We've got an order from a teaching workshop that runs pipe-robot sessions for children at a science museum. They need a small radio-controlled robot that drives through clear acrylic pipe, 100 mm outside and 90 mm bore, give or take 1 mm. The track runs level, straight up and round bends of 500 mm centreline radius, in any plane. So the driver must be able to turn the robot about the pipe's axis, as far as they like either way, with a quarter turn inside 3 seconds. It should cover a metre in 20 seconds or better, uphill too, and stay put in a vertical pipe if the radio drops out. No cable behind it, and 15 minutes of driving on a charge. They already have two-stick 2.4 GHz transmitters.

Children will hold the stick over when it's jammed, and that mustn't cook anything. They'll also grab an end and bend it as far as it goes, so allow 30 N at the tip. Keep it under 0.7 kg. Between sessions it stands in a box 350 x 100 mm inside and 150 mm high. It's all indoors, clean and dry. Their bench has screwdrivers, hex keys, a soldering iron and a small lathe, so they should be able to change a wheel, a battery or a motor themselves, and charge it without opening it.

We'd build 30 a year. We have our own turning, milling and sheet-metal bench, a few kinds of printer, and the usual outside firms for laser and water-jet cutting, casting, moulding, gears, springs, plating and circuit boards.

**Design reasoning**

## What the pipe asks for

In a vertical pipe, weight gives no grip, so the robot must press on the wall itself. It must also follow bends, and turn about the pipe's axis without leaving it. I budget 550 g: 110 g for each end link, 120 g for each middle link, 90 g for wheels and axles. The pieces may add up to 625 g, so I size for 6.1 N.

| Layout | In a 90 mm bore | Verdict |
|---|---|---|
| Cart on the pipe's floor | No wall force when vertical | Cannot climb |
| Rigid body, three sprung wheel legs | Climbs, but fixed wheels cannot turn it about the pipe | Needs three steered drives |
| Four links in a W, wheels at the joints | Folds against both walls and bends with the pipe | Chosen |

Straight, the chain is about 373 mm long and would not fit the box. Folded, it stands 300 mm long.

## Wheels that drive one way and slip the other

Three driven pairs sit on the three joints, and a roll wheel at each end turns the body. The joints are 73 mm apart, and the roll wheels stand 92.4 mm beyond the outer joints.

Plain driven wheels would block the roll. The pairs press on the wall with 69 N in all (next section). At a friction of 0.2 they would drag 14 N sideways. Two roll wheels at 6.7 N and a friction of 0.8 give only 10.7 N. So every wheel is an omni wheel with six rollers. Drive rollers are hard acetal on 1.5 mm pins; roll-wheel rollers are NBR for grip.

Wheels are 44 mm across on a 63 mm track. An 8.4 mm roller then touches the wall with its axle 8.1 mm off the pipe's axis, and the chain folds. A 60 mm wheel would leave 0.1 mm, and would not enter an 89 mm bore.

## Springs in the outer joints only

Two torsion springs fold each outer joint. The outer coil has 5.7 mm of depth beside the wheel, enough for three turns of 1.3 mm wire. Alone it would give 1.94 N mm/° x 77° = 0.15 N m. An inner spring of 1.8 mm wire round the joint tube adds about 5.1 N mm/°.

- On the fold stop, 40° wound: 0.28 N m.
- In the pipe, 77° wound: 0.54 N m. Over 81 mm to the contact, each roll wheel gets 6.7 N.
- Balance about the free middle joint gives 14.3 N on each outer pair and 15.2 N on the middle one, 44 N in all. The curved wall wedges this to 44 / 0.636 = 69 N.
- Grip at a friction of 0.2: 14 N, against 6.1 N of weight.

The wall folds the middle joint, so it needs no spring.

## Torque at each axis

| Axis | Needed | Given |
|---|---|---|
| Wheel pair | 15.2 / 0.636 x 0.2 x 22 mm = 0.11 N m, where it slips | 0.06 x 3 x 0.9 = 0.16 N m, peak 0.25 |
| Roll wheel | 6.7 x 0.8 x 22 mm = 0.12 N m, where it slips | 0.15 N m, peak 0.22 |

Each drive motor is a 12 x 10 mm gearmotor lying across its link. Spur gears of 20, 38 and 60 teeth, module 0.5, take its torque to the axle. Bevel gears would let it lie along the link, but need axial setting. At peak the teeth carry 0.25 / 0.015 = 17 N, about 29 MPa in the brass idler. A reamed bulkhead fits the motor's boss and the idler's pin, and so holds their 14.5 mm centres.

The axle runs in two 4 x 8 mm ball bearings, one in the near plate and one in the gear cover, and passes through a 12 mm tube that carries the joint. Wheel and joint turn independently. Each 20 mm roll motor drives a shaft in two bearings of its own, so wall load stays off the gearbox.

## Stops for children's hands

30 N at the tip puts 30 x 113 mm = 3.4 N m on an outer joint. Two lugs in arc slots share it at the reverse stop, at 11 MPa each. At the fold stop a spring block meets a horn on the side plate. The middle joint can see 30 x 186 mm = 5.6 N m on one lug, 21 MPa on its face. The roll shaft reaches about 140 MPa at its flat.

## Making 30 sets

| Pieces | Material and process | What it asks of the shape |
|---|---|---|
| Link bodies, plates, covers, housings, lids, nose and spring blocks, caps, cradle, wheel halves | PA12, nylon powder printing | Bearing, bush and pin seats reamed afterwards |
| Drive rollers, domes, nose buttons, bushes, motor steadies | Acetal, turned | Round, few chuckings |
| Roller tyres | NBR, moulded on their spindles | Mould parts at the crown |
| Spindles; hubs and joint tubes | Aluminium 7075-T6; 6061-T6, turned | Short steps from bar |
| Axles, roll shafts | Stainless 303, turned or faced, milled, ground | Flats for set screws |
| Pinions, idlers, axle gears | Stainless 303, brass C360, aluminium 7075-T6, hobbed | Open teeth |
| Bulkheads | Aluminium 5052-H32, laser-cut | Flat, 1.5 mm |
| Springs | Spring steel, coiled | Straight legs, with a gentle knee in the outer ones only |
| Driver board | FR4, four layers | Enters through the open bay |

Moulding would need a tool for each of more than a dozen shapes, for 30 sets. Printing also gives the gear case, deck, clips and spring anchor in one piece.

Bought: motors, bearings, pins, screws, receiver, switch, plugs, cable tie, and a 7.4 V, 400 mAh lithium pack with its protection board.

## Power, jams and leads

Each motor has its own bridge, limited to 0.56 A for a drive motor and 0.65 A for a roll motor, behind a 3 A fuse. The controller reads the three drive currents and stops after 2 s at a limit. It must read both roll currents too, and a reversal alone must not restart the count; neither is in the model yet. Bridges brake when the signal is lost.

The front harness takes one loose turn round the middle tube. Leads to the ends pass under the outer joints with slack, held in printed clips. No lead touches an axle. The four plugs on the board all differ.

## Assembly and service

1. Press tubes and idler pins into the link bodies, then fit the drive motors on their bulkheads.
2. Build the roll units and end links. Slide the rear link and end links onto the tubes, lay the wires and close the near plates.
3. Push in axles and gears, and close the gear covers.
4. Fit outer springs, caps and blocks, then wheels and domes.
5. Fit pack and cradle, then the board.

A driven wheel comes off with four screws. A battery needs two screws, fresh tape, a new tie, a plug on its flying leads, and fresh silicone where they are clipped. A drive motor means taking off the far wheels and hubs, the gear cover and the idlers; its solder tags are reached by pulling a plug from the near plate.

## Check against the brief

| Target | Verdict |
|---|---|
| 90 ± 1 mm bore | Fits, once the charging plug and its loop of wire are tucked into the bay. The domes clear the wall by about 1 to 2 mm, and the horns by 2.7 mm in the 89 mm bore |
| 500 mm bends | To be tested; the domes run closest to the wall. Across the W no joint bends, and the pipe runs 152² / 1000 = 23 mm aside at the roll wheels: the clearance there must be worked out before release |
| Climbing | To be tested; 14 N of grip against 6.1 N rests on an assumed friction. I expect some slip |
| Quarter turn in 3 s, no limit | No stop in the drive. 58 rpm x 22/45 = 28 rpm without slip, 0.5 s. Standing still it may miss, as the trade-off below says; to be tested with the drive wheels rocking |
| 1 m in 20 s | 40 rpm x 138 mm = 92 mm/s free, 11 s. On a low pack the controller halves that to 46 mm/s, 22 s: missed. It must keep two thirds, 61 mm/s or 16 s; uphill to be tested with both |
| Holds on signal loss | To be tested; it relies on gearing and braked motors. A shorted motor gives no torque at rest, so the gearing's friction must hold 6.1 x 22 / 9 = 15 N mm at each gearmotor's shaft; if it creeps, the drives need a brake |
| 15 minutes | 400 mAh at an assumed 1.2 A is 20 minutes; to be tested |
| Jammed stick | Drives stop after 2 s at their limits. Only current-limited, jammed roll motors go on holding 0.22 N m on a rating of 0.15: open until the controller stops them too. Their heating is to be tested |
| 30 N at the tip | The worst lug's 21 MPa stands against about 45 MPa for printed PA12, the roll shaft's 140 MPa against a yield of 190. The horn takes 3.4 N m / 35.5 mm = 96 N, and its stress is still to be worked out; the whole robot is to be tested |
| Under 0.7 kg | Met: 0.55 kg budget, 0.63 kg at worst |
| Box 350 x 100 x 150 mm | Met: 300 x 76 x 109 mm; at worst 312 long or 130 high if the middle joint settles |
| Their transmitters | To be tested: the 2.4 GHz receiver must bind to them, so the workshop must first tell us their make and protocol |
| Own repairs | Wheel, battery and drive motor: met. A roll motor's tags lie between the lobes of its joint, so changing one is to be tested; if an iron can't reach them, the leads need a plug |
| Charging closed | Met, with a balance charger; both charging plugs are outside |

The main trade-off is roll grip. Standing still, with drive rollers stiff or askew to the wall, the body may turn only a third of what is asked, so drivers should creep forward as they roll. As that misses the quarter turn, the controller must rock the drive wheels to and fro while the body rolls on the spot, so that no roller stays askew and slides; this function has still to be added. Each stroke is to last 0.6 s: up to 55 mm, or 28 mm at the halved speed of a low pack, against 23 mm from roller to roller. The rollers' drag is to be measured as it does so, and must stay well below the 10.7 N of the roll wheels. On a floor only the balance of the end links holds up the W.

design.py (build123d, millimetres) builds the pieces and their assembly, and ends with product, the parts list, where each made piece names the folder of its shop programs. Its other words: bodies: what moves as one, the first standing still; joins: how the copies of a body hold; joints: a tree, each at 0 in the pose drawn; stops: copies that meet at the end of a range; couples: gears, screws, belts and cables; rolls: how it runs on the floor; springs: their two ends; cables: drawn only; order: each copy with the way it comes from, and how far; show: about six seconds of the product at work; along: threaded on before the wire is fixed; yearly: how many are made in a year; spec: the ratings, loads, sizes and flows of such a product; drives: what moves each axis. Part 1 of 3:

FILE: design.py
"""Radio-controlled pipe robot: four links in a W, folded against the wall by springs in the outer joints, three pairs of omni wheels and a roll wheel at each end."""

from functools import cache
from math import acos, atan2, cos, degrees, hypot, pi, radians, sin, sqrt, tan

from build123d import *


# Link pieces lie with x along the link, y along the axles and z upward; the near side is -y.

# The chain
WHEEL_D = 44
PITCH = 73  # joint to joint
MIDDLE_FOLD = 48  # bend of the middle joint as it stands
END_FOLD = 70  # bend of the outer joints, on their stops
MIDDLE_TRAVEL = (-45, 70)
END_REVERSE = -20
LEAD_IN = 0.4

# Middle links
LINK_R = 20.5  # half height, and radius of the lobes
EDGE = 2.3  # chamfer of the long edges
PLATE_IN, PLATE_OUT = 19, 23
CASE_Y = 10  # inner face of the gear case
CASE_FLOOR = 13
CASE_RIM = 2
PAD_Y, PAD_TO = 6, 53.5  # the pad that the motors stand on
DECK_T = 2.5
DECK_FROM, DECK_TO = 18.5, 61.5
SHOULDER, STEP_L = 21.5, 5  # where the rear link's outer plates begin, and the length of the step to its lobe
BAY_TO = 49
FRONT_SCREWS = [(x, z) for x in (22.5, 50.5) for z in (-17.5, 17.5)]
REAR_SCREWS = [(24.5, -17.5), (50.5, -17.5), (50.5, 17.5)]
REAR_COVER_SCREWS = [*REAR_SCREWS, (24.5, 17.5)]
POST_W, POST_H, POST_L = 6, 5.6, 6.5  # screw posts
HORN_FROM, HORN_SLOPE, HORN_TIP_R = 19, 26, 2
HORN_WINDOW = [(30, LINK_R - EDGE), (56.5, LINK_R - EDGE), (62.2, 34)]
TIE_HOLE, TIE_HOLE_D = (25.5, 15), 1.6
TIE_BOSS_D = 4.6  # the wall round that hole where it passes the step
BOSS_D, BOSS_Y = 13, 26.1  # bearing boss
ARBOR_D, RECESS_D, RECESS_Y = 21.6, 28.6, 20.4  # arbor and room of an outer spring
CAP_D, CAP_T, CAP_HUB_L, CAP_PILOT = 29.6, 0.8, 1.8, 10.8  # the cap that keeps it there
CAP_APART, CAP_SINK = 16.4, (3.6, 1.5)
COVER_RELIEF, COVER_LAND = 1.5, 5  # depth of a gear cover's hollow, and the rim that it leaves
END_LUG_R, MIDDLE_LUG_R, LUG_SPAN, LUG_H = (10, 14.2), (11.5, 17.5), 50, 4  # travel stops
LUG_PLAY = 0.4

# Joints
NEAR_LOBE = (-18, -15)
FAR_LOBE = (6, 9)
LOBE_BOSS_D, LOBE_BOSS_H = 17, 2
TUBE_D, TUBE_BORE, SPIGOT_PLAY = 12, 5.8, 0.06
TUBE_PLAY = 0.15  # the bushes close by 0.06 as they are pressed in
SPIGOT_L, PRESS = 3, 0.09
BUSH_D, BUSH_L, FLANGE_D, FLANGE_T = 14, 3, 18, 0.8
AXLE_D, AXLE_L, FLAT = 4, 72, 0.5
MF84 = (AXLE_D, 8, 3, (9.2, 0.6), 5.2)  # MF84ZZ: bore, outside, width, flange and inner ring
BEARING_W = MF84[2]
BEARING_SEAT = 7.95  # reamed; tight on the bearing, and the seat of a joint tube as well

# Thread-forming screws of 2 mm in nylon, and the smaller ones of 1.7
PILOT, CLEAR, HEAD_SINK = 1.6, 2.3, (4.2, 1.8)
SMALL_PILOT, SMALL_CLEAR, SMALL_SINK = 1.3, 2, (3.6, 2)

# Wheel drives
MODULE, BACKLASH = 0.5, 0.08
PINION_Z, IDLER_Z, GEAR_Z = 20, 38, 60
GEAR_Y, GEAR_W, GEAR_HUB_L = 14, 3, 3.6
GEAR_HUB_D, PINION_HUB_D = 9, 8
IDLER_HUB, END_PLAY = (6, 2.3), 0.2
IDLER_HOLES, GEAR_HOLES = (6, 4, 11.5), (6, 7, 18.5)  # lightening holes: number, diameter, circle
IDLER_PIN_D, IDLER_PIN_L, IDLER_PIN_SEAT, KNOCK_OUT = 3, 16, 2.95, 2
IDLER_BORE = 3.05  # in the idler, and in the bulkhead and the gear cover, which the pin locates
COVER_POCKET_Y = 21
THRUST_Y = GEAR_Y + GEAR_W + END_PLAY  # the cover's boss, which an idler runs against
PIN_Y = COVER_POCKET_Y - IDLER_PIN_L  # floor of the pin's seat
PIN_BOSS = (5.6, CASE_Y - PIN_Y + 1)
MOTOR_AT = (PITCH / 2, 10)  # along the link, and off its axis
N20_W, N20_H, N20_GEARS, N20_L, N20_SHAFT, N20_APART = 12, 10, 9, 24, (3, 10), 9  # N20 gearmotor
N20_BOSS, N20_TAIL, N20_TAGS, N20_HOLES = (3.96, 0.8), (5, 1), (8, 3), (4, 1.8)
BULKHEAD_T = 1.5
DRIVE_BULKHEAD, DRIVE_BULKHEAD_APART, BULKHEAD_ARM_R = (25, 9), 19, 3.5
FLOAT_HOLE = 2.6  # the bulkheads' screws only clamp them, and leave them where pin or shaft puts them
STEADY_HEAD, STEADY_D, STEADY_HOLE, STEADY_PLAY = (11.5, 1), 10.5, 3, 0.3

# End links
END_W, END_H = 36, 33
END_FROM, END_BACK, END_TO = 27, 24, 87
END_WALL, END_ROOF, NOSE_ROOF = 3, 2, 4
LABEL_AT, LABEL = 72.5, (19, 14, 2.5)
NOSE_SCREWS = [(83, -8.2), (83, 8.2)]
BLOCK_AT, BLOCK_T, BLOCK_H, BLOCK_CROWN = 35.5, 7, 11.5, 18
BLOCK_STOP, BLOCK_HEEL = 16, 13.5  # its ends, from the link's axis
BLOCK_SCREW, BLOCK_SEAT = 11.2, 6.5
BLOCK_SLOT, BLOCK_SLOT_PITCH, BLOCK_SLOT_Z = (1.9, 5), 4.6, 6.8
BLOCK_THROAT = (3, 1.6, 8.2)  # length, width and top of a slot's middle, which keeps the leg off the rollers
KEY_W, KEY_H, KEY_APART = 3, 1.5, 9  # two keys across the block take its blow on the horn
ROLL_FACE = 69  # front of the roll motor
ROLL_D, ROLL_GEARS, ROLL_L, ROLL_SHAFT, ROLL_APART, ROLL_BOSS = 20, 19, 44, (4, 12), 15, (7, 1)  # 20 mm gearmotor
ROLL_FLATS, ROLL_TAGS, ROLL_HOLES = 15.4, (12, 3), (7.2, 2.7)
ROLL_BULKHEAD, ROLL_BULKHEAD_APART, ROLL_BULKHEAD_R = (24, 29.4), 24.2, 1
MF128 = (8, 12, 3.5, (13.6, 0.8), 9.2)  # MF128ZZ, the roll shaft's second bearing
SOCKET_SEAT, SOCKET_SEAT_X = 11.95, (73.8, 76.8)  # reamed in line with the first
NOSE_RIM, NOSE_RIB, NOSE_RING, NOSE_BOSS_X = 2, 8, 16, 80.5
SOCKET_D, SOCKET_L, SOCKET_DEPTH, COLLAR_L, STUB_L = 9, 12, 8.9, 1, 23  # roll shaft
SOCKET_JOURNAL = (7.98, 4.2)  # fixed in its bearing with retaining compound
ROLL_SET = -5.8  # its set screw
STUB_TAP = (5.6, 7.5)  # depth tapped and drilled
DOME_D, DOME_RIM, DOME_H, DOME_TOP = 36.4, 1.2, 14, 17  # its shoulder is a ball about the wheel's middle, which keeps it off the pipe's wall
DOME_FOOT = 0.4
DOME_HOLLOW = [(13, 0), (13, 3), (6, 8.5)]
BUTTON_D, BUTTON_SEAT, BUTTON_RIM, BUTTON_H, BUTTON_SINK = 12.5, 12.2, 2.4, 3.8, (4.3, 2)

# Omni wheels
TRACK = 63
ROLLERS, ROLLER_D, ROLLER_L = 6, 8.4, 11
ROLLER_AT = (WHEEL_D - ROLLER_D) / 2
TYRE_PROUD = 0.25  # the rubber rollers stand out by what the wall presses them in
CORE_D, CORE_L, JOURNAL_D, SPINDLE_L = 3.5, 11.4, 1.3, 15
PIN_D, PIN_L, PIN_BORE = 1.5, 16, 1.6  # the drive rollers' pins; their bore is also the seat in the wheel
ROLLER_GAP = 0.7
SPOKE_R, SPOKE_T, FACE_R = 20.9, 1.2, 15
SPOKE_KNEE = (19.2, 2.7)  # a bevel, so that only the rollers touch the wall of a 90 mm pipe
OUTER_T, INNER_T = 5, 4
WHEEL_CIRCLE, HUB_CIRCLE = 20, 9
HUB_CLEAR = 2.4  # for M2, ISO 273 medium
HUB_D, HUB_L, HUB_NOSE = 13, 6, (5.1, 0.8)

# Torsion springs: wire, mean diameter, turns, pitch, and degrees wound as they stand
# The two of an outer joint give 0.28 N m at the fold and 0.54 N m in a 90 mm pipe, where the roll wheel presses with 6.7 N.
FOLD_WIRE, FOLD_COIL, FOLD_TURNS, FOLD_PITCH, FOLD_WOUND = 1.3, 26, 3, 1.35, 40
FOLD_LEG, FOLD_KNEE, FOLD_TIP, KNEE_R = 11, 31, 38.5, 4
FOLD_Y = RECESS_Y + FOLD_WIRE / 2 + 0.05
INNER_WIRE, INNER_COIL, INNER_PITCH, INNER_WOUND = 1.8, 16, 1.85, 40  # round the joint tube
INNER_LEGS, INNER_FALL, INNER_RISE = (26, 33), 35, 9  # one leg falls into the middle link, the other rises to the end link's roof
INNER_TURNS = 7 - (END_FOLD + INNER_RISE - INNER_FALL) / 360
INNER_Y = -13.8  # its first turn
ANCHOR_X, ANCHOR_Y, ANCHOR_TOP = (47.5, 53.5), (-16, -10), 1  # takes the falling leg
RIB_Y, RIB_CHEEK = (-4, 0.6), (1.5, 11.2)  # takes the rising one; the cheek's thickness and lower edge

# Electrics
BOARD_X, BOARD_Y, BOARD_Z, BOARD_T = (11, 54), (-14.5, 5.5), 5.4, 1.6
BOARD_TOP = BOARD_Z + BOARD_T
BOARD_SCREWS, BOARD_POST = [(28, -11.8), (41.5, 2.4)], 4.4
LEDGE_W, LEDGE_H = 1.5, 2  # under the board's long edges
PH, XH = (2, 5.9, 4.5, 6, 0.5), (2.5, 7.4, 5.75, 7, 0.64)  # JST PH and XH: pitch, length with two poles, width, height, pin
# The sockets stand across the link, and no two take the same plug: kind, poles and place
FRONT_SOCKET, REAR_SOCKET, SWITCH_SOCKET, POWER_SOCKET = (PH, 6, (14, -6.5)), (PH, 4, (23, -4.5)), (XH, 3, (33.5, -5.5)), (XH, 2, (43.5, -5.5))
MOTOR_POLES = {"front drive": (FRONT_SOCKET, 0), "middle drive": (FRONT_SOCKET, 2), "head roll": (FRONT_SOCKET, 4), "rear drive": (REAR_SOCKET, 0), "tail roll": (REAR_SOCKET, 2)}
LAMP_AT, LAMP_PITCH = (43, -12), 2.54
PLUG_PROUD = 2
RECEIVER, RECEIVER_AT, RECEIVER_PINS = (26, 4.5, 13), (24.5, 3.25), (4, 2.54, -6.5)  # pins: number, pitch and their middle
SWITCH_AT, SWITCH_WINDOW, SWITCH_APART = (50, 25.7), (9.5, 4.6), 17
SWITCH_BODY, SWITCH_EARS, SWITCH_LEVER, SWITCH_TRAVEL, SWITCH_TAGS = (12, 5.4, 5.5), (21, 0.5), (4, 3.6, 7), 3.5, (3.5, 2.7)
SWITCH_BOSS_D, SWITCH_BOSS_H = 4.4, 2  # the switch stands on two bosses, so that its screws' tips stay inside the plate
SWITCH_Y = SWITCH_BOSS_H - PLATE_IN
PACK, PACK_FROM = (47, 21, 12), 23.5
CRADLE_T, CRADLE_PLAY, CRADLE_GAP = 1.5, 0.3, 0.5  # the gap under the pack leaves a knock to the walls
CRADLE_EDGE, CRADLE_CORNER = 2.5, 1.6  # chamfer of its long edges, outside and inside
CRADLE_SCREWS, CRADLE_EAR = [(32, -10.5), (62.5, -10.5)], 6  # on the far side
CRADLE_NOTCH = (27, 4, 7)  # for the leads, in both side walls: place, width and depth
HOLSTER_X = (42, 49)  # parks the balance plug
TIE_AT, TIE_W, TIE_T, TIE_HEAD = 55, 3.6, 1.1, (5.6, 5, 4)
LEAD_SLOT, CLIP_T, CLIP_H = 1.4, 3, 5  # slots in which the leads are fixed with a bead of silicone
MIDDLE_CLIP_Y, END_CLIP_AT, END_CLIP_Y = (-5.3, 3), 11.5, (0.3, 2.9)  # a clip's tip and its slot's floor
DECK_CLIP_AT, DECK_CLIP_Y, DECK_CLIP_Z = 50.5, (0.3, 5.8), 15.5
LOOP_R, LOOP_SHIFT = 8, 7.8  # the front harness takes one loose turn round the middle tube
CHARGE_PLUG, CHARGE_AT, CHARGE_TURN = (19, 7, 4.4), (46.5, 11.5), -27  # JST RCY

CUT = Mode.SUBTRACT
UP = (Align.CENTER, Align.CENTER, Align.MIN)
DOWN = (Align.CENTER, Align.CENTER, Align.MAX)
Y = (0, 1, 0)


def polar(r, angle):
    return r * cos(radians(angle)), r * sin(radians(angle))


def side(y):
    """The plane square to the axles at y, with x along the link and its own y upward."""
    return Plane.XZ.offset(-y)


def facing(x, y, z, out, angle=0):
    """A place whose z points along the axles, to the far side (out = 1) or the near side (-1)."""
    return Plane((x, y, z), x_dir=(cos(radians(angle)), 0, sin(radians(angle))), z_dir=(0, out, 0)).location


def mouths(points, y, out):
    return [facing(x, y, z, out) for x, z in points]


def ahead(x, angle=0):
    """A place on an end link's axis whose z points to the tip."""
    return Plane((x, 0, 0), x_dir=(0, sin(radians(angle)), cos(radians(angle))), z_dir=(1, 0, 0)).location


def turned(profile):
    """The solid of revolution about z of a half section (radius, z)."""
    with BuildPart() as piece:
        with BuildSketch(Plane.XZ):
            Polygon(*profile, align=None)
        revolve(axis=Axis.Z)
    return piece.part


def bore(d, depth, lead=LEAD_IN, both=False):
    """A hole from z = 0 down, with a lead-in at its mouth or at both ends."""
    far_end = [(d / 2 + lead, -depth), (d / 2, lead - depth)] if both else [(d / 2, -depth)]
    return turned([(0, 0), (0, -depth), *far_end, (d / 2, -lead), (d / 2 + lead, 0)])


def counterbore(d, depth, sink):
    return turned([(0, 0), (0, -depth), (d / 2, -depth), (d / 2, -sink[1]), (sink[0] / 2, -sink[1]), (sink[0] / 2, 0)])


def sector(r0, r1, start, end):
    with BuildSketch() as ring:
        with BuildLine():
            outer = CenterArc((0, 0), r1, start, end - start)
            inner = CenterArc((0, 0), r0, start, end - start)
            Line(inner @ 0, outer @ 0)
            Line(inner @ 1, outer @ 1)
        make_face()
    return ring.sketch


def straights(circles):
    """The straight runs, each from and to, of a band that goes anticlockwise round these circles (x, y, radius)."""
    runs = []
    for (x0, y0, r0), (x1, y1, r1) in zip(circles, circles[1:] + circles[:1]):
        out = polar(1, degrees(atan2(y1 - y0, x1 - x0) - acos((r0 - r1) / hypot(x1 - x0, y1 - y0))))
        runs.append(((x0 + r0 * out[0], y0 + r0 * out[1]), (x1 + r1 * out[0], y1 + r1 * out[1])))
    return runs


def band(circles):
    runs = straights(circles)
    with BuildSketch() as outline:
        with BuildLine():
            for before, run, circle in zip(runs[-1:] + runs[:-1], runs, circles):
                RadiusArc(before[1], run[0], -circle[2])
                Line(*run)
        make_face()
    return outline.sketch


def span(x0, x1, y0, y1, z0, z1, mode=Mode.ADD):
    """A block between these bounds, added to or cut from the piece in hand."""
    with Locations((x0, y0, z0)):
        Box(x1 - x0, y1 - y0, z1 - z0, align=Align.MIN, mode=mode)


def idler_between(axle, motor):
    """Centre of the idler that meshes with both, on the side nearer the link's axis."""
    to_axle, to_motor = MODULE * (GEAR_Z + IDLER_Z) / 2, MODULE * (PINION_Z + IDLER_Z) / 2
    apart = hypot(motor[0] - axle[0], motor[1] - axle[1])
    way = degrees(atan2(motor[1] - axle[1], motor[0] - axle[0]))
    off = degrees(acos((to_axle**2 + apart**2 - to_motor**2) / (2 * to_axle * apart)))
    x, z = min((polar(to_axle, way + turn) for turn in (off, -off)), key=lambda p: abs(p[1]))
    return axle[0] + x, axle[1] + z


# Gear trains in a middle link: axle, idler, motor
INNER_AXLE, OUTER_AXLE = (0, 0), (PITCH, 0)
UPPER_MOTOR, LOWER_MOTOR = MOTOR_AT, (MOTOR_AT[0], -MOTOR_AT[1])
INNER_TRAIN = (INNER_AXLE, idler_between(INNER_AXLE, UPPER_MOTOR), UPPER_MOTOR)
OUTER_TRAIN = (OUTER_AXLE, idler_between(OUTER_AXLE, LOWER_MOTOR), LOWER_MOTOR)

IDLER_OFF = tuple(a - b for a, b in zip(*OUTER_TRAIN[1:]))  # the idler, seen from its motor


def bulkhead_circles(more=0):
    length, width = DRIVE_BULKHEAD
    return [((width - length) / 2, 0, width / 2 + more), ((length - width) / 2, 0, width / 2 + more), (*IDLER_OFF, BULKHEAD_ARM_R + more)]


# The outer springs leave their coils at this angle from the end link's axis, and start at that one from the middle link's
FOLD_EXIT = degrees(acos(FOLD_COIL / 2 / FOLD_KNEE))
FOLD_START = END_FOLD + FOLD_EXIT + 360 * FOLD_TURNS
CAP_Y = BOSS_Y - CAP_HUB_L
CAP_SCREWS = [(PITCH + way * CAP_APART / 2, 0) for way in (-1, 1)]
END_SLOT = (END_FOLD - END_REVERSE + LUG_SPAN) / 2 + 1  # half the arc slot in an end link's lobe
END_LUG = 180 + END_REVERSE + END_SLOT - LUG_SPAN / 2


def lug(axle):
    """The stop that a middle link puts into the lobe that turns on this axle."""
    radii, angle = (END_LUG_R, END_LUG) if axle == OUTER_AXLE else (MIDDLE_LUG_R, 0)
    return Pos(axle) * sector(*radii, angle - LUG_SPAN / 2, angle + LUG_SPAN / 2)


def lug_slot(radii, start, end):
    return sector(radii[0] - LUG_PLAY, radii[1] + LUG_PLAY, start, end)


# ---------------------------------------------------------------- middle links
# Both are drawn outward from the middle joint along +x; the front link's pieces are then mirrored.


def link_outline(r, start=None):
    with BuildSketch() as outline:
        with Locations((PITCH / 2, 0)):
            SlotCenterToCenter(PITCH, 2 * r)
        if start:
            with Locations((start, 0)):
                Rectangle(PITCH, 3 * r, align=(Align.MAX, Align.CENTER), mode=CUT)
    return outline.sketch


def horn_outline(pierced, start):
    """The horn. Its front edge is the stop that the folded end link's block lies against."""
    foot = LINK_R - EDGE
    toe = PITCH + (foot * cos(radians(END_FOLD)) - BLOCK_STOP) / sin(radians(END_FOLD))
    rise = (toe - HORN_FROM) / (1 / tan(radians(HORN_SLOPE)) - 1 / tan(radians(END_FOLD)))
    with BuildSketch() as horn:
        Polygon((HORN_FROM, foot), (toe, foot), (toe + rise / tan(radians(END_FOLD)), foot + rise), align=None)
        fillet(horn.vertices().sort_by(Axis.Y)[-1], HORN_TIP_R)
        if pierced:
            Polygon(*HORN_WINDOW, align=None, mode=CUT)
        else:
            with Locations((start, foot)):
                Rectangle(BAY_TO - start, EDGE, align=Align.MIN)
        if start:
            with Locations((start, 0)):
                Rectangle(PITCH, PITCH, align=(Align.MAX, Align.MIN), mode=CUT)
    return horn.sketch


def side_plate(axles, screws, start=None, pierced=True, sprung=False):
    """What the four side plates share, on the far side: lobes, horn and bearing bosses."""
    with BuildPart() as plate:
        extrude(side(PLATE_IN) * link_outline(LINK_R), PLATE_OUT - PLATE_IN, dir=Y)
        chamfer(plate.faces().sort_by(Axis.Y)[-1].edges(), EDGE)
        if start:
            split(bisect_by=Plane.YZ.offset(start))
        extrude(side(PLATE_IN) * horn_outline(pierced, start), PLATE_OUT - PLATE_IN, dir=Y)
        if sprung:
            with BuildSketch(side(RECESS_Y)):  # the outer spring's coil and short leg lie here
                with Locations(Location(OUTER_AXLE, FOLD_START)):
                    Circle(RECESS_D / 2)
                    with Locations((FOLD_COIL / 2, 0)):
                        Rectangle(FOLD_WIRE + 0.4, FOLD_LEG + 1, align=(Align.CENTER, Align.MIN))
            extrude(amount=PLATE_OUT - RECESS_Y, dir=Y, mode=CUT)
            with Locations(*mouths([OUTER_AXLE], CAP_Y, 1)):
                Cylinder(ARBOR_D / 2, CAP_Y - RECESS_Y, align=DOWN)
            with Locations(*mouths(CAP_SCREWS, CAP_Y, 1)):
                add(bore(SMALL_PILOT, CAP_Y - PLATE_IN, 0.3), mode=CUT)
        for axle in axles:
            r = (CAP_PILOT if sprung and axle == OUTER_AXLE else BOSS_D) / 2
            with Locations(*mouths([axle], BOSS_Y, 1)):
                add(turned([(0, 0), (0, RECESS_Y - BOSS_Y), (r, RECESS_Y - BOSS_Y), (r, -0.3), (r - 0.3, 0)]))
                add(bore(BEARING_SEAT, BOSS_Y - PLATE_IN, 0.3, both=sprung), mode=CUT)
        with Locations(*mouths(screws, PLATE_OUT, 1)):
            add(counterbore(CLEAR, PLATE_OUT - PLATE_IN, HEAD_SINK), mode=CUT)
    return plate.part


def near_plate(trains, screws, **shape):
    axles = [train[0] for train in trains]
    with BuildPart() as plate:
        add(side_plate(axles, screws, sprung=True, **shape))
        for axle in axles:
            extrude(side(PLATE_IN) * lug(axle), -LUG_H, dir=Y)
        with Locations(*mouths([train[2] for train in trains], PLATE_OUT, 1)):
            add(counterbore(STEADY_D, PLATE_OUT - PLATE_IN, (STEADY_HEAD[0] + STEADY_PLAY, STEADY_HEAD[1])), mode=CUT)
        mirror(about=Plane.XZ, mode=Mode.REPLACE)
    return plate.part


def gear_cover(trains, screws, start=None):
    """Its inner face is."""
    with BuildPart() as cover:
        add(side_plate([train[0] for train in trains], screws, start))
        with BuildSketch(side(PLATE_IN)):
            add(link_outline(LINK_R - COVER_LAND, start and start + COVER_LAND))
            with Locations(*[train[0] for train in trains]):
                Circle(BOSS_D / 2 + 1, mode=CUT)
        extrude(amount=COVER_RELIEF, dir=Y, mode=CUT)
        for axle, idler, motor in trains:
            lip = LINK_R - CASE_RIM - 0.4
            outward = 0 if axle[0] else 180
            extrude(side(PLATE_IN) * Pos(axle) * sector(lip - 1.4, lip, outward - 110, outward + 110), -1.2, dir=Y)
            for at, d in ((axle, GEAR_HUB_D + 1), (motor, PINION_HUB_D + 1.5)):
                with Locations(*mouths([at], PLATE_IN, -1)):
                    add(bore(d, COVER_POCKET_Y - PLATE_IN + END_PLAY), mode=CUT)
            with Locations(*mouths([idler], THRUST_Y, -1)):
                Cylinder(IDLER_HUB[0] / 2, PLATE_IN + COVER_RELIEF - THRUST_Y, align=DOWN)
                add(bore(IDLER_BORE, COVER_POCKET_Y + END_PLAY - THRUST_Y), mode=CUT)
                Cylinder(KNOCK_OUT / 2, PLATE_OUT - THRUST_Y, align=DOWN, mode=CUT)
    return cover.part


def make_front_near_plate():
    with BuildPart() as plate:
        add(near_plate([OUTER_TRAIN, INNER_TRAIN], FRONT_SCREWS))
        mirror(about=Plane.YZ, mode=Mode.REPLACE)
    return plate.part


def make_front_gear_cover():
    with BuildPart() as cover:
        add(gear_cover([OUTER_TRAIN, INNER_TRAIN], FRONT_SCREWS))
        mirror(about=Plane.YZ, mode=Mode.REPLACE)
    return cover.part


def make_rear_near_plate():
    """Outside at the rear joint, and stepped in to be the inner lobe of the middle joint."""
    first, last = (180 + bend + way * LUG_SPAN / 2 for bend, way in zip(MIDDLE_TRAVEL, (-1, 1)))
    with BuildPart() as plate:
        add(near_plate([OUTER_TRAIN], REAR_SCREWS, start=SHOULDER, pierced=False))
        with BuildSketch(side(NEAR_LOBE[0])):
            Circle(LINK_R)
            Rectangle(SHOULDER - 0.3, 2 * LINK_R, align=(Align.MIN, Align.CENTER))
            add(lug_slot(MIDDLE_LUG_R, first, last), mode=CUT)
        extrude(amount=NEAR_LOBE[1] - NEAR_LOBE[0], dir=Y)
        span(SHOULDER - 1, SHOULDER + STEP_L, *NEAR_LOBE, POST_H - LINK_R + 0.4, LINK_R)
        span(SHOULDER, SHOULDER + STEP_L, -PLATE_IN, NEAR_LOBE[0], POST_H - LINK_R + 0.4, LINK_R)
        span(BOARD_X[0] + 1, SHOULDER + 2, NEAR_LOBE[1], NEAR_LOBE[1] + LEDGE_W, BOARD_Z - LEDGE_H, BOARD_Z)
        with Locations(facing(0, NEAR_LOBE[0], 0, -1)):
            add(bore(BUSH_D, BUSH_L, 0.3), mode=CUT)
        with Locations(*mouths([TIE_HOLE], -PLATE_IN, 1)):
            Cylinder(TIE_BOSS_D / 2, PLATE_IN + NEAR_LOBE[1], align=UP)
        with Locations(facing(SWITCH_AT[0], -PLATE_IN, SWITCH_AT[1], 1)):
            with GridLocations(SWITCH_APART, 0, 2, 1):
                Cylinder(SWITCH_BOSS_D / 2, SWITCH_BOSS_H, align=UP)
        with BuildSketch(side(-PLATE_OUT)):
            with Locations(SWITCH_AT):
                Rectangle(*SWITCH_WINDOW)
                with GridLocations(SWITCH_APART, 0, 2, 1):
                    Circle(SMALL_PILOT / 2)
            with Locations(TIE_HOLE):
                Circle(TIE_HOLE_D / 2)
        extrude(amount=PLATE_OUT + NEAR_LOBE[1], dir=Y, mode=CUT)
    return plate.part


def make_rear_gear_cover():
    return gear_cover([OUTER_TRAIN], REAR_COVER_SCREWS, start=SHOULDER)


def posts(screws):
    with BuildSketch() as outline:
        with Locations(*[(x, (LINK_R - POST_H / 2) * (1 if z > 0 else -1)) for x, z in screws]):
            Rectangle(POST_W, POST_H)
    return outline.sketch


def link_body(trains, near_screws, far_screws, deck_from, belly_from, anchor_top, start=None):
    """Gear case, deck and belly of a middle link. All inside it is."""
    inside = LINK_R - DECK_T
    leg = Location(OUTER_AXLE, INNER_FALL) * Pos(-INNER_LEGS[0], INNER_COIL / 2 + INNER_WIRE / 2)  # upper edge of the falling leg, at its tip
    with BuildPart() as body:
        extrude(side(CASE_Y) * link_outline(LINK_R, start), PLATE_IN - CASE_Y, dir=Y)
        extrude(side(CASE_FLOOR) * link_outline(LINK_R - CASE_RIM, start and start + CASE_RIM), PLATE_IN - CASE_FLOOR, dir=Y, mode=CUT)
        extrude(side(CASE_FLOOR) * posts(far_screws), PLATE_IN - CASE_FLOOR, dir=Y)
        span(deck_from, DECK_TO, -PLATE_IN, CASE_Y, inside, LINK_R)
        span(belly_from, DECK_TO, -PLATE_IN, CASE_Y, -LINK_R, -inside)
        extrude(side(-PLATE_IN) * posts(near_screws), POST_L, dir=Y)
        extrude(side(CASE_Y) * lug(OUTER_AXLE), -LUG_H, dir=Y)
        span(SHOULDER, PAD_TO, PAD_Y, CASE_Y, -LINK_R, LINK_R)
        span(*ANCHOR_X, *ANCHOR_Y, -inside, anchor_top)
        with BuildSketch(side(ANCHOR_Y[0])):  # the inner spring's leg comes in from the near side, and presses upward
            with Locations(leg):
                Rectangle(INNER_LEGS[0], INNER_WIRE + 0.8, align=(Align.CENTER, Align.MAX))
        extrude(amount=INNER_Y + INNER_WIRE / 2 + 0.2 - ANCHOR_Y[0], dir=Y, mode=CUT)
        for axle, idler, motor in trains:
            extrude(side(CASE_Y) * Location(motor, 0 if axle[0] else 180) * band(bulkhead_circles(0.4)), CASE_FLOOR - CASE_Y, dir=Y, mode=CUT)
            with Locations(*mouths([(motor[0] + way * DRIVE_BULKHEAD_APART / 2, motor[1]) for way in (-1, 1)], CASE_Y, 1)):
                Cylinder(2.4, CASE_Y - PAD_Y + 1, align=DOWN)
                Cylinder(PILOT / 2, CASE_Y - PAD_Y + 1, align=DOWN, mode=CUT)
            with Locations(*mouths([motor], PAD_Y, 1)):
                Box(N20_W + 1, N20_H + 1, CASE_FLOOR - PAD_Y, align=UP, mode=CUT)
            with Locations(*mouths([idler], CASE_Y, 1)):
                Cylinder(PIN_BOSS[0] / 2, PIN_BOSS[1], align=DOWN)
                add(bore(IDLER_PIN_SEAT, CASE_Y - PIN_Y, 0.3), mode=CUT)
                Cylinder(KNOCK_OUT / 2, PIN_BOSS[1], align=DOWN, mode=CUT)
            with Locations(*mouths([axle], CASE_Y, -1)):
                add(bore(BEARING_SEAT, CASE_FLOOR - CASE_Y), mode=CUT)
        with Locations(*mouths(near_screws, -PLATE_IN, -1)):
            add(bore(PILOT, POST_L, 0.3), mode=CUT)
        with Locations(*mouths(far_screws, PLATE_IN, 1)):
            add(bore(PILOT, POST_L + 0.5, 0.3), mode=CUT)
    return body.part


def clip(x, y, wall, z):
    """A forked arm from the wall at y = wall, added to the piece in hand; y holds its tip and the floor of its slot."""
    span(x, x + CLIP_T, y[0], wall, z - CLIP_H / 2, z + CLIP_H / 2)
    span(x, x + CLIP_T, *y, z - LEAD_SLOT / 2, z + LEAD_SLOT / 2, CUT)


def make_front_link_body():
    with BuildPart() as body:
        add(link_body([OUTER_TRAIN, INNER_TRAIN], FRONT_SCREWS, FRONT_SCREWS, DECK_FROM, DECK_FROM, ANCHOR_TOP))
        clip(SHOULDER, MIDDLE_CLIP_Y, PAD_Y, -CLIP_H / 2)
        mirror(about=Plane.YZ, mode=Mode.REPLACE)
    return body.part


def make_rear_link_body():
    """The board lies on the spring's anchor, a ledge, a post and a bracket."""
    (post_x, post_y), (bracket_x, bracket_y), half = *BOARD_SCREWS, BOARD_POST / 2
    with BuildPart() as body:
        add(link_body([OUTER_TRAIN], REAR_SCREWS, REAR_COVER_SCREWS, BAY_TO, SHOULDER, BOARD_Z, start=SHOULDER))
        with BuildSketch(side(FAR_LOBE[0])):  # inner lobe of the middle joint
            Circle(LINK_R)
            Rectangle(SHOULDER, 2 * LINK_R, align=(Align.MIN, Align.CENTER))
        extrude(amount=FAR_LOBE[1] - FAR_LOBE[0], dir=Y)
        with Locations(facing(0, FAR_LOBE[0], 0, -1)):
            Cylinder(LOBE_BOSS_D / 2, LOBE_BOSS_H, align=UP)
        with Locations(facing(0, FAR_LOBE[1], 0, 1)):
            add(bore(BUSH_D, BUSH_L + LOBE_BOSS_H, 0.3), mode=CUT)
        span(BOARD_X[0] + 1, PAD_TO, PAD_Y - LEDGE_W, PAD_Y, BOARD_Z - LEDGE_H, BOARD_Z)
        with Locations((post_x, post_y, BOARD_Z)):
            Cylinder(half, BOARD_Z + LINK_R - DECK_T, align=DOWN)
        span(bracket_x - half, bracket_x + half, bracket_y - half, PAD_Y, BOARD_Z - POST_L, BOARD_Z)
        with Locations(*[(*at, BOARD_Z) for at in BOARD_SCREWS]):
            add(bore(PILOT, POST_L - 1, 0.3), mode=CUT)
        clip(DECK_CLIP_AT, DECK_CLIP_Y, PAD_Y, DECK_CLIP_Z)
    return body.part


def make_spring_cap():
    """Lengthens an outer spring's arbor, and its flange keeps the coil off the wheel."""
    hole, r = CAP_PILOT / 2 + 0.15, ARBOR_D / 2
    with BuildPart() as cap:
        add(turned([(hole, -CAP_HUB_L), (r - LEAD_IN, -CAP_HUB_L), (r, LEAD_IN - CAP_HUB_L), (r, 0), (CAP_D / 2, 0), (CAP_D / 2, CAP_T), (hole, CAP_T)]))
        with Locations(*[(way * CAP_APART / 2, 0, CAP_T) for way in (-1, 1)]):
            add(counterbore(SMALL_CLEAR, CAP_T + CAP_HUB_L, CAP_SINK), mode=CUT)
    return cap.part


# ---------------------------------------------------------------- end links

CAVITY_Y = END_W / 2 - END_WALL
NOSE_H = END_H - 2 * NOSE_ROOF - 0.4
BLOCK_SCREWS = [(BLOCK_AT, -BLOCK_SCREW), (BLOCK_AT, BLOCK_SCREW)]


def end_lobe(length):
    slot = lug_slot(END_LUG_R, 180 - END_SLOT, 180 + END_SLOT)
    with BuildSketch() as lobe:
        Circle(END_H / 2)
        Rectangle(length, END_H, align=(Align.MIN, Align.CENTER))
        add(slot, mode=CUT)
    return lobe.sketch


def end_section():
    with BuildSketch() as section:
        Rectangle(END_W, END_H)
        chamfer(section.vertices(), EDGE)
    return section.sketch


def over_leg(x):
    """The upper edge of an inner spring's rising leg, so far along the end link."""
    return x, x * tan(radians(INNER_RISE)) + (INNER_COIL + INNER_WIRE) / 2 / cos(radians(INNER_RISE))


def make_end_housing():
    """Head and tail take it either way up, so the ribs for the inner spring are inside both roof and floor."""
    rib_to = BLOCK_AT - POST_W / 2
    roof = END_H / 2 - END_ROOF
    with BuildPart() as housing:
        extrude(Plane.YZ.offset(END_BACK) * end_section(), END_TO - END_BACK)
        span(END_BACK, END_TO, -END_W / 2, -CAVITY_Y, -END_H / 2, END_H / 2, CUT)  # the lid's place
        span(END_BACK, END_FROM, -CAVITY_Y, FAR_LOBE[0], -END_H / 2, END_H / 2, CUT)
        thick_from = LABEL_AT - LABEL[0] / 2 - 2
        span(END_FROM - 0.5, thick_from, -CAVITY_Y, CAVITY_Y, -roof, roof, CUT)
        span(thick_from, END_TO, -CAVITY_Y, CAVITY_Y, NOSE_ROOF - END_H / 2, END_H / 2 - NOSE_ROOF, CUT)
        extrude(side(FAR_LOBE[0]) * end_lobe(END_BACK), FAR_LOBE[1] - FAR_LOBE[0], dir=Y)
        with Locations(facing(0, FAR_LOBE[1], 0, 1)):
            add(bore(BUSH_D, BUSH_L, 0.3), mode=CUT)
        span(ROLL_FACE - ROLL_L - 0.5, END_FROM, 0, ROLL_FLATS / 2 + 0.5, 1.5 - ROLL_D / 2, ROLL_D / 2 - 1.5, CUT)  # room for the motor's end
        span(END_BACK - 2, END_BACK, FAR_LOBE[1], FAR_LOBE[1] + END_WALL, -ROLL_D / 2, ROLL_D / 2)  # and a rib behind it
        clip(END_CLIP_AT, END_CLIP_Y, FAR_LOBE[0], 0)
        for up in (-1, 1):
            with BuildSketch(side(RIB_Y[0])):
                Polygon(*[(x, up * z) for x, z in (over_leg(END_FROM), over_leg(rib_to), (rib_to, roof), (END_FROM, roof))][::up], align=None)
            extrude(amount=RIB_Y[1] - RIB_Y[0], dir=Y)
            span(END_FROM, rib_to, RIB_Y[1], RIB_Y[1] + RIB_CHEEK[0], *sorted((up * RIB_CHEEK[1], up * roof)))
        with Locations(*mouths(CRADLE_SCREWS, END_W / 2, 1)):
            Cylinder(2.4, END_WALL + 2, align=DOWN)
            add(bore(PILOT, END_WALL + 2, 0.3), mode=CUT)
        with Locations(*[(BLOCK_AT, POST_L / 2 - CAVITY_Y, way * (roof - POST_W / 2)) for way in (-1, 1)]):  # posts for the block's screws
            Box(POST_W, POST_L, POST_W)
        with Locations(*[(ROLL_FACE - 1, 0, way * (END_H / 2 - NOSE_ROOF - 0.75)) for way in (-1, 1)]):  # shoulders for the bulkhead
            Box(2, 2 * CAVITY_Y, 1.5)
        with Locations(*[(LABEL_AT, 0, way * (END_H - LABEL[2]) / 2) for way in (-1, 1)]):
            Box(*LABEL, mode=CUT)
        with Locations(*mouths(BLOCK_SCREWS, -CAVITY_Y, -1)):
            add(bore(PILOT, POST_L, 0.3), mode=CUT)
        with Locations(*mouths(NOSE_SCREWS, END_W / 2, 1)):
            add(counterbore(CLEAR, END_WALL, (HEAD_SINK[0], END_WALL / 2)), mode=CUT)
    return housing.part


def make_end_lid():
    with BuildPart() as lid:
        extrude(Plane.YZ.offset(END_BACK) * end_section(), END_TO - END_BACK)
        span(END_BACK, END_TO, -CAVITY_Y, END_W / 2, -END_H / 2, END_H / 2, CUT)
        extrude(side(NEAR_LOBE[0]) * end_lobe(END_BACK), END_WALL, dir=Y)
        with Locations(*[(50, 0.6 - CAVITY_Y, way * (END_H / 2 - END_ROOF - 0.9)) for way in (-1, 1)]):  # locating lips
            Box(18, 1.2, 1.4)
        with Locations(facing(0, NEAR_LOBE[0], 0, -1)):
            add(bore(BUSH_D, BUSH_L, 0.3), mode=CUT)
        with Locations(*mouths(BLOCK_SCREWS, -END_W / 2, -1)):
            add(bore(CLEAR, END_WALL, 0.3), mode=CUT)
        with Locations(*mouths(NOSE_SCREWS, -END_W / 2, -1)):
            add(counterbore(CLEAR, END_WALL, (HEAD_SINK[0], END_WALL / 2)), mode=CUT)
        with Locations(facing(BLOCK_AT, -END_W / 2, 0, -1)):
            with GridLocations(0, KEY_APART, 1, 2):
                Box(BLOCK_T + 0.4, KEY_W + 0.2, KEY_H + 0.2, align=DOWN, mode=CUT)
    return lid.part


def make_nose_block():
    """Closes the housing, and carries both bearings of the roll shaft and the motor's bulkhead."""
    back, (seat_from, seat_to) = ROLL_FACE + BULKHEAD_T, SOCKET_SEAT_X
    with BuildPart() as nose:
        with BuildSketch(Plane.YZ.offset(back)):
            Rectangle(2 * CAVITY_Y, NOSE_H)
        extrude(amount=END_TO - back)
        chamfer(nose.faces().sort_by(Axis.X)[0].edges(), LEAD_IN)
        with BuildSketch(Plane.YZ.offset(back + NOSE_RIM)):
            Rectangle(2 * CAVITY_Y, NOSE_H)
            Rectangle(2 * CAVITY_Y, NOSE_RIB, mode=CUT)
            Circle(NOSE_RING / 2, mode=CUT)
        extrude(amount=NOSE_BOSS_X - back - NOSE_RIM, mode=CUT)
        with BuildSketch(Plane.YZ.offset(back)):  # room for the motor's screws and the bearing's flange
            RectangleRounded(ROLL_D - 1.5, ROLL_D + 1, 2)
        extrude(amount=seat_from - back, mode=CUT)
        span(seat_to, END_TO - BEARING_W, -NOSE_RING / 2, NOSE_RING / 2, -NOSE_H / 2, NOSE_H / 2, CUT)  # the way to the set screw
        with Locations(ahead(seat_from) * Rot(180, 0, 0)):
            add(bore(SOCKET_SEAT, seat_to - seat_from, 0.3), mode=CUT)
        with Locations(ahead(END_TO)):
            add(bore(BEARING_SEAT, BEARING_W, 0.3), mode=CUT)
        with Locations(*[ahead(back) * Location((0, way * ROLL_BULKHEAD_APART / 2, 0), (180, 0, 0)) for way in (-1, 1)]):
            add(bore(PILOT, POST_L + 0.5, 0.3), mode=CUT)
        for out in (-1, 1):
            with Locations(*mouths(NOSE_SCREWS, out * CAVITY_Y, out)):
                add(bore(PILOT, POST_L + 0.5, 0.3), mode=CUT)
    return nose.part


def make_spring_block():
    """Takes the leg of an outer spring in one of three slots; its +y end meets the horn."""
    with BuildPart() as block:
        with BuildSketch(Plane.YZ):
            Polygon((-BLOCK_HEEL, 0), (BLOCK_STOP, 0), (BLOCK_STOP, BLOCK_SEAT), (BLOCK_CROWN / 2, BLOCK_H), (-BLOCK_CROWN / 2, BLOCK_H), (-BLOCK_HEEL, BLOCK_SEAT), align=None)
        extrude(amount=BLOCK_T / 2, both=True)
        with Locations(*[(0, step * BLOCK_SLOT_PITCH, BLOCK_SLOT_Z - BLOCK_SLOT[1] / 2) for step in (-1, 0, 1)]):
            Box(*BLOCK_THROAT[:2], BLOCK_THROAT[2] - BLOCK_SLOT_Z + BLOCK_SLOT[1] / 2, align=UP, mode=CUT)
            with GridLocations((BLOCK_T + BLOCK_THROAT[0]) / 2, 0, 2, 1):
                Box((BLOCK_T - BLOCK_THROAT[0]) / 2, *BLOCK_SLOT, align=UP, mode=CUT)
        with Locations((0, -BLOCK_SCREW, BLOCK_H), (0, BLOCK_SCREW, BLOCK_H)):
            add(counterbore(CLEAR, BLOCK_H, (HEAD_SINK[0], BLOCK_H - BLOCK_SEAT)), mode=CUT)
        with GridLocations(0, KEY_APART, 1, 2):
            Box(BLOCK_T, KEY_W, KEY_H, align=DOWN)
        chamfer(block.edges().group_by(Axis.Z)[0], 0.3)
    return block.part


CRADLE_X = (PACK_FROM - CRADLE_PLAY - CRADLE_T, PACK_FROM + PACK[0] + CRADLE_PLAY + CRADLE_T)
CRADLE_Y, CRADLE_Z = PACK[1] / 2 + CRADLE_PLAY + CRADLE_T, -END_H / 2 - PACK[2] - CRADLE_GAP - CRADLE_T
HOLSTER = Plane((HOLSTER_X[1], CRADLE_Y + XH[2] / 2 - 0.4, -END_H / 2 - 6), x_dir=(0, 0, 1), z_dir=(-1, 0, 0)).location


def make_battery_cradle():
    """A tub over the pack. Its rim bears on the housing, its tongue lies in the lower recess, and two ears are screwed to the far wall."""
    rim, (notch_x, notch_w, notch_depth) = -END_H / 2, CRADLE_NOTCH
    with BuildPart() as cradle:
        span(*CRADLE_X, -CRADLE_Y, CRADLE_Y, CRADLE_Z, rim)
        span(CRADLE_X[0] + CRADLE_T, CRADLE_X[1] - CRADLE_T, CRADLE_T - CRADLE_Y, CRADLE_Y - CRADLE_T, CRADLE_Z + CRADLE_T, rim, CUT)
        chamfer(cradle.edges().filter_by(Axis.X).group_by(Axis.Z)[1], CRADLE_CORNER)
        chamfer(cradle.edges().filter_by(Axis.X).group_by(Axis.Z)[0], CRADLE_EDGE)
        span(notch_x - notch_w / 2, notch_x + notch_w / 2, -CRADLE_Y, CRADLE_Y, rim - notch_depth, rim, CUT)
        span(CRADLE_X[1] - CRADLE_T, CRADLE_X[1], 0.2 - LABEL[1] / 2, LABEL[1] / 2 - 0.2, rim, rim + LABEL[2] - 0.5)
        for x, z in CRADLE_SCREWS:
            span(x - CRADLE_EAR / 2, x + CRADLE_EAR / 2, CRADLE_Y, END_W / 2 + CRADLE_T, rim - CRADLE_T, rim)
            span(x - CRADLE_EAR / 2, x + CRADLE_EAR / 2, END_W / 2, END_W / 2 + CRADLE_T, rim, z + CRADLE_EAR / 2)
        with Locations(*mouths(CRADLE_SCREWS, END_W / 2, 1)):
            Cylinder(CLEAR / 2, CRADLE_T, align=UP, mode=CUT)
        span(*HOLSTER_X, CRADLE_Y, CRADLE_Y + XH[2] + 0.6, rim - 11.6, rim - 0.4)
        extrude(HOLSTER * Pos(0, -SOCKET_OFFSET, SOCKET_FLOOR) * plug_outline(XH, 3), HOLSTER_X[1] - HOLSTER_X[0], dir=(-1, 0, 0), mode=CUT)
    return cradle.part


DOME_BALL = hypot(DOME_D / 2, OUTER_T + DOME_RIM)
DOME_REACH = hypot(DOME_TOP / 2, OUTER_T + DOME_H)
DOME_TURN = degrees(atan2(OUTER_T + DOME_H, DOME_TOP / 2) - acos(DOME_BALL / DOME_REACH))
DOME_KNEE = (polar(DOME_BALL, DOME_TURN)[0], polar(DOME_BALL, DOME_TURN)[1] - OUTER_T)  # where the cone runs into the ball


def make_dome():
    r, hole = DOME_D / 2, AXLE_D / 2 + 0.05
    with BuildPart() as dome:
        with BuildSketch(Plane.XZ):
            with BuildLine():
                Polyline(DOME_KNEE, (DOME_TOP / 2, DOME_H), (BUTTON_D / 2, DOME_H), (BUTTON_D / 2, BUTTON_SEAT), (hole, BUTTON_SEAT), (hole, DOME_HOLLOW[-1][1]),
                         *DOME_HOLLOW[::-1], (r - DOME_FOOT, 0), (r, DOME_FOOT), (r, DOME_RIM))
                RadiusArc((r, DOME_RIM), DOME_KNEE, -DOME_BALL)
            make_face()
        revolve(axis=Axis.Z)
    return dome.part


BUTTON_R = BUTTON_D / 2 - 0.1
BUTTON_TOP = BUTTON_SINK[0] / 2 + 0.5  # radius of the flat round the screw
BUTTON_CROWN = 11


def make_nose_button():
    with BuildPart() as button:
        with BuildSketch(Plane.XZ):
            with BuildLine():
                Polyline((BUTTON_TOP, BUTTON_H), (0, BUTTON_H), (0, 0), (BUTTON_R, 0), (BUTTON_R, BUTTON_RIM))
                RadiusArc((BUTTON_R, BUTTON_RIM), (BUTTON_TOP, BUTTON_H), -BUTTON_CROWN)
            make_face()
        revolve(axis=Axis.Z)
        with Locations((0, 0, BUTTON_H)):
            add(counterbore(2.2, BUTTON_H, BUTTON_SINK), mode=CUT)
    return button.part


def cross_hole(d, z, reach):
    """A hole from +x to the axis, cut in the piece in hand."""
    with Locations(Location((0, 0, z), (0, 90, 0))):
        Cylinder(d / 2, reach, align=UP, mode=CUT)


def drilled(d, depth):
    """A blind hole from z = 0 down, with the drill's point."""
    return turned([(0, 0), (0, -depth - d / 2 / tan(radians(59))), (d / 2, -depth), (d / 2, 0)])


ROLL_FLAT = (BEARING_W + HUB_NOSE[1] + 0.5, BEARING_W + HUB_NOSE[1] + HUB_L - 0.5)


def make_roll_shaft():
    """Runs in two bearings. Its socket takes the motor's 4 mm D shaft, and so centres the motor."""
    r, collar, socket, journal, shoulder = AXLE_D / 2, HUB_NOSE[0] / 2, SOCKET_D / 2, SOCKET_JOURNAL[0] / 2, SOCKET_JOURNAL[1] - SOCKET_L
    with BuildPart() as shaft:
        add(turned([(0, -SOCKET_L), (journal - 0.3, -SOCKET_L), (journal, 0.3 - SOCKET_L), (journal, shoulder), (socket, shoulder),
                    (socket, -COLLAR_L - 0.3), (socket - 0.3, -COLLAR_L), (collar, -COLLAR_L), (collar, 0), (r, 0), (r, STUB_L - 0.3), (r - 0.3, STUB_L), (0, STUB_L)]))
        with Locations(Location((0, 0, -SOCKET_L), (180, 0, 0))):
            add(bore(ROLL_SHAFT[0], SOCKET_DEPTH, 0.3), mode=CUT)
            add(drilled(ROLL_SHAFT[0] - 0.2, SOCKET_DEPTH + 0.6), mode=CUT)
        with Locations((0, 0, STUB_L)):
            Cylinder(1, STUB_TAP[0], align=DOWN, mode=CUT)  # M2
            add(drilled(1.6, STUB_TAP[1]), mode=CUT)
        span(r - FLAT, r, -r, r, *ROLL_FLAT, CUT)
        cross_hole(2.5, ROLL_SET, socket)  # M2.5
    return shaft.part


def make_roll_bulkhead():
    """Takes the face of the 20 mm gearmotor: two M2.5 at 15 mm."""
    with BuildPart() as plate:
        with BuildSketch():
            RectangleRounded(*ROLL_BULKHEAD, ROLL_BULKHEAD_R)
            Circle(ROLL_HOLES[0] / 2, mode=CUT)
            with GridLocations(ROLL_APART, 0, 2, 1):
                Circle(ROLL_HOLES[1] / 2, mode=CUT)
            with GridLocations(0, ROLL_BULKHEAD_APART, 1, 2):
                Circle(FLOAT_HOLE / 2, mode=CUT)
        extrude(amount=BULKHEAD_T)
    return plate.part


# ---------------------------------------------------------------- omni wheels


def wheel_half(thickness, face_r):
    """Half a wheel body from its middle plane up: six spokes, with half a seat for each roller's pin or spindle."""
    with BuildPart() as half:
        add(turned([(0, 0), (SPOKE_R, 0), (SPOKE_R, SPOKE_T), SPOKE_KNEE, (face_r, thickness), (0, thickness)]))
        with PolarLocations(ROLLER_AT, ROLLERS, start_angle=180 / ROLLERS):
            Cylinder(ROLLER_D / 2 + ROLLER_GAP, CORE_L + 0.4, rotation=(90, 0, 0), mode=CUT)
            Cylinder(PIN_BORE / 2, PIN_L + 0.4, rotation=(90, 0, 0), mode=CUT)
            with Locations((FACE_R - ROLLER_AT, 0, 0)):
                Box(ROLLER_D, CORE_L + 0.4, 2 * thickness, align=(Align.MIN, Align.CENTER, Align.CENTER), mode=CUT)
    return half.part

def make_wheel_face():
    with BuildPart() as face:
        add(wheel_half(OUTER_T, FACE_R + 1.2))
        with Locations(Rot(180, 0, 0)):
            add(bore(HUB_D + 0.2, HUB_L - INNER_T), mode=CUT)
            add(bore(AXLE_D + 0.2, OUTER_T), mode=CUT)
        with PolarLocations(WHEEL_CIRCLE / 2, ROLLERS):
            Cylinder(SMALL_PILOT / 2, OUTER_T, align=UP, mode=CUT)
        with PolarLocations(HUB_CIRCLE / 2, 4):
            Cylinder(HUB_CLEAR / 2, OUTER_T, align=UP, mode=CUT)
    return face.part


def make_wheel_back():
    with BuildPart() as back:
        add(wheel_half(INNER_T, FACE_R + 1.2))
        with Locations((0, 0, INNER_T)):
            add(bore(HUB_D + 0.2, INNER_T), mode=CUT)
            with PolarLocations(WHEEL_CIRCLE / 2, ROLLERS):
                add(counterbore(SMALL_CLEAR, INNER_T, SMALL_SINK), mode=CUT)
    return back.part


def barrel_end(proud=0):
    """The radius at the end of a barrel whose outline lies on the wheel's rolling circle."""
    return sqrt((WHEEL_D / 2 + proud) ** 2 - (ROLLER_L / 2) ** 2) - ROLLER_AT


ROLLER_EDGE = 0.3


def make_drive_roller():
    """Hard and smooth, so that it slides when the robot rolls while it stands askew to the wall."""
    half, r, boss, hole = ROLLER_L / 2, barrel_end(), CORE_D / 2, PIN_BORE / 2
    with BuildPart() as roller:
        with BuildSketch(Plane.XZ):
            with BuildLine():
                end = [(r, half - ROLLER_EDGE), (r - ROLLER_EDGE, half), (boss, half), (boss, CORE_L / 2), (hole, CORE_L / 2)]
                Polyline(*end, *[(x, -z) for x, z in end[::-1]])
                ThreePointArc((r, ROLLER_EDGE - half), (ROLLER_D / 2, 0), end[0])
            make_face()
        revolve(axis=Axis.Z)
    return roller.part


def make_roller_pin():
    with BuildPart() as pin:
        Cylinder(PIN_D / 2, PIN_L, align=UP)
        chamfer(pin.edges().filter_by(GeomType.CIRCLE), 0.15)
    return pin.part


def tyre_body():
    """The rubber barrel of a roll wheel's roller."""
    end_r = barrel_end(TYRE_PROUD)
    with BuildPart() as barrel:
        with BuildSketch(Plane.XZ) as section:
            with BuildLine():
                Polyline((end_r, ROLLER_L / 2), (0, ROLLER_L / 2), (0, -ROLLER_L / 2), (end_r, -ROLLER_L / 2))
                ThreePointArc((end_r, -ROLLER_L / 2), (ROLLER_D / 2 + TYRE_PROUD, 0), (end_r, ROLLER_L / 2))
            make_face()
            fillet(section.vertices().group_by(Axis.X)[-1], 0.5)
        revolve(axis=Axis.Z)
    return barrel.part


def make_roller_tyre():
    with BuildPart() as tyre:
        add(tyre_body())
        Hole(CORE_D / 2)
    return tyre.part


def make_roller_spindle():
    with BuildPart() as spindle:
        Cylinder(JOURNAL_D / 2, SPINDLE_L)
        Cylinder(CORE_D / 2, CORE_L)
    return spindle.part


def make_wheel_hub():
    """Its nose bears on the bearing's inner ring."""
    r, nose = HUB_D / 2, HUB_NOSE[0] / 2
    with BuildPart() as hub:
        add(turned([(0, -HUB_NOSE[1]), (nose, -HUB_NOSE[1]), (nose, 0), (r, 0), (r, HUB_L - LEAD_IN), (r - LEAD_IN, HUB_L), (0, HUB_L)]))
        with Locations(Location((0, 0, -HUB_NOSE[1]), (180, 0, 0))):
            add(bore(AXLE_D, HUB_L + HUB_NOSE[1], 0.2), mode=CUT)
        with PolarLocations(HUB_CIRCLE / 2, 4, start_angle=45):
            Cylinder(1, HUB_L, align=UP, mode=CUT)  # M2
        cross_hole(2.5, HUB_L / 2, r)  # M2.5
    return hub.part


# ---------------------------------------------------------------- axles, joints and gears

HUB_Y = TRACK / 2 - INNER_T
GEAR_SET = GEAR_W + GEAR_HUB_L / 2  # the gears' set screws, from their toothed face
AXLE_FLATS = [(-HUB_Y - HUB_L + 0.5, -HUB_Y - 0.5), (GEAR_Y + GEAR_SET - 2.5, GEAR_Y + GEAR_SET + 2.5), (HUB_Y + 0.5, HUB_Y + HUB_L - 0.5)]


def make_axle():
    with BuildPart() as axle:
        Cylinder(AXLE_D / 2, AXLE_L)
        chamfer(axle.edges().filter_by(GeomType.CIRCLE), LEAD_IN)
        for flat in AXLE_FLATS:
            span(AXLE_D / 2 - FLAT, AXLE_D / 2, -AXLE_D / 2, AXLE_D / 2, *flat, CUT)
    return axle.part


TUBE_L = PLATE_IN + CASE_Y


def make_joint_tube():
    """Pressed into the gear case at z = 0; the near plate slips onto its other spigot."""
    tight, slip, journal, hole, c = (BEARING_SEAT + PRESS) / 2, (BEARING_SEAT - SPIGOT_PLAY) / 2, (TUBE_D - TUBE_PLAY) / 2, TUBE_BORE / 2, LEAD_IN
    return turned([(hole, -SPIGOT_L), (tight - c, -SPIGOT_L), (tight, c - SPIGOT_L), (tight, 0), (journal, 0), (journal, TUBE_L - c), (journal - c, TUBE_L),
                   (slip, TUBE_L), (slip, TUBE_L + SPIGOT_L - c), (slip - c, TUBE_L + SPIGOT_L), (hole, TUBE_L + SPIGOT_L)])


def make_joint_bush():
    """Its flange is the joint's thrust washer."""
    r, hole = (BUSH_D + PRESS) / 2, TUBE_D / 2
    return turned([(hole, -FLANGE_T), (FLANGE_D / 2, -FLANGE_T), (FLANGE_D / 2, 0), (r, 0), (r, BUSH_L - 0.3), (r - 0.3, BUSH_L), (hole + 0.2, BUSH_L), (hole, BUSH_L - 0.2)])


def gear_outline(teeth):
    """Involute teeth of 20 degrees, the first on +x."""
    pitch_r, pressure = MODULE * teeth / 2, radians(20)
    base, root, tip = pitch_r * cos(pressure), pitch_r - 1.25 * MODULE, pitch_r + MODULE

    def half_angle(r):
        rolled = acos(min(base / r, 1))
        return degrees((pi * MODULE / 2 - BACKLASH) / (2 * pitch_r) + tan(pressure) - pressure - tan(rolled) + rolled)

    radii, edges = (root, pitch_r, tip), []
    for k in range(teeth):
        at = 360 * k / teeth
        rising = [polar(r, at - half_angle(r)) for r in radii]
        falling = [polar(r, at + half_angle(r)) for r in radii[::-1]]
        edges += [Edge.make_three_point_arc(*rising), Edge.make_line(rising[-1], falling[0]), Edge.make_three_point_arc(*falling),
                  Edge.make_line(falling[-1], polar(root, at + 360 / teeth - half_angle(root)))]
    return Face(Wire(edges))


def gear(teeth, hub, hole, screw=None, lightened=None):
    with BuildPart() as wheel:
        extrude(gear_outline(teeth), GEAR_W, dir=(0, 0, 1))
        Cylinder(hub[0] / 2, GEAR_W + hub[1], align=UP)
        with Locations((0, 0, GEAR_W + hub[1])):
            add(bore(hole, GEAR_W + hub[1], 0.3), mode=CUT)
        if screw:
            cross_hole(screw, GEAR_SET, hub[0] / 2)
        if lightened:
            count, d, circle = lightened
            with PolarLocations(circle / 2, count):
                Hole(d / 2)
    return wheel.part


def make_axle_gear():
    return gear(GEAR_Z, (GEAR_HUB_D, GEAR_HUB_L), AXLE_D, 2, GEAR_HOLES)


def make_idler():
    return gear(IDLER_Z, IDLER_HUB, IDLER_BORE, lightened=IDLER_HOLES)


def make_pinion():
    return gear(PINION_Z, (PINION_HUB_D, GEAR_HUB_L), N20_SHAFT[0], 2)


def make_drive_bulkhead():
    """Takes the N20 face: two M1.6 at 9 mm. It fits the motor's boss and the idler's pin, and so sets the centres of their mesh."""
    with BuildPart() as plate:
        with BuildSketch():
            add(band(bulkhead_circles()))
            Circle(N20_HOLES[0] / 2, mode=CUT)
            with Locations(IDLER_OFF):
                Circle(IDLER_BORE / 2, mode=CUT)
            for apart, d in ((N20_APART, N20_HOLES[1]), (DRIVE_BULKHEAD_APART, FLOAT_HOLE)):
                with GridLocations(apart, 0, 2, 1):
                    Circle(d / 2, mode=CUT)
        extrude(amount=BULKHEAD_T)
    return plate.part


STEADY_L = PLATE_OUT - PLATE_IN


def make_motor_steady():
    """The yellow plug in the near plate, behind a motor. Drawn by its hole, it lets a soldering iron reach the motor's tags."""
    r, hole, (head, t) = (STEADY_D + PRESS) / 2, STEADY_HOLE / 2, STEADY_HEAD
    return turned([(hole, 0), (r - 0.3, 0), (r, 0.3), (r, STEADY_L - t), (head / 2, STEADY_L - t), (head / 2, STEADY_L), (hole, STEADY_L)])
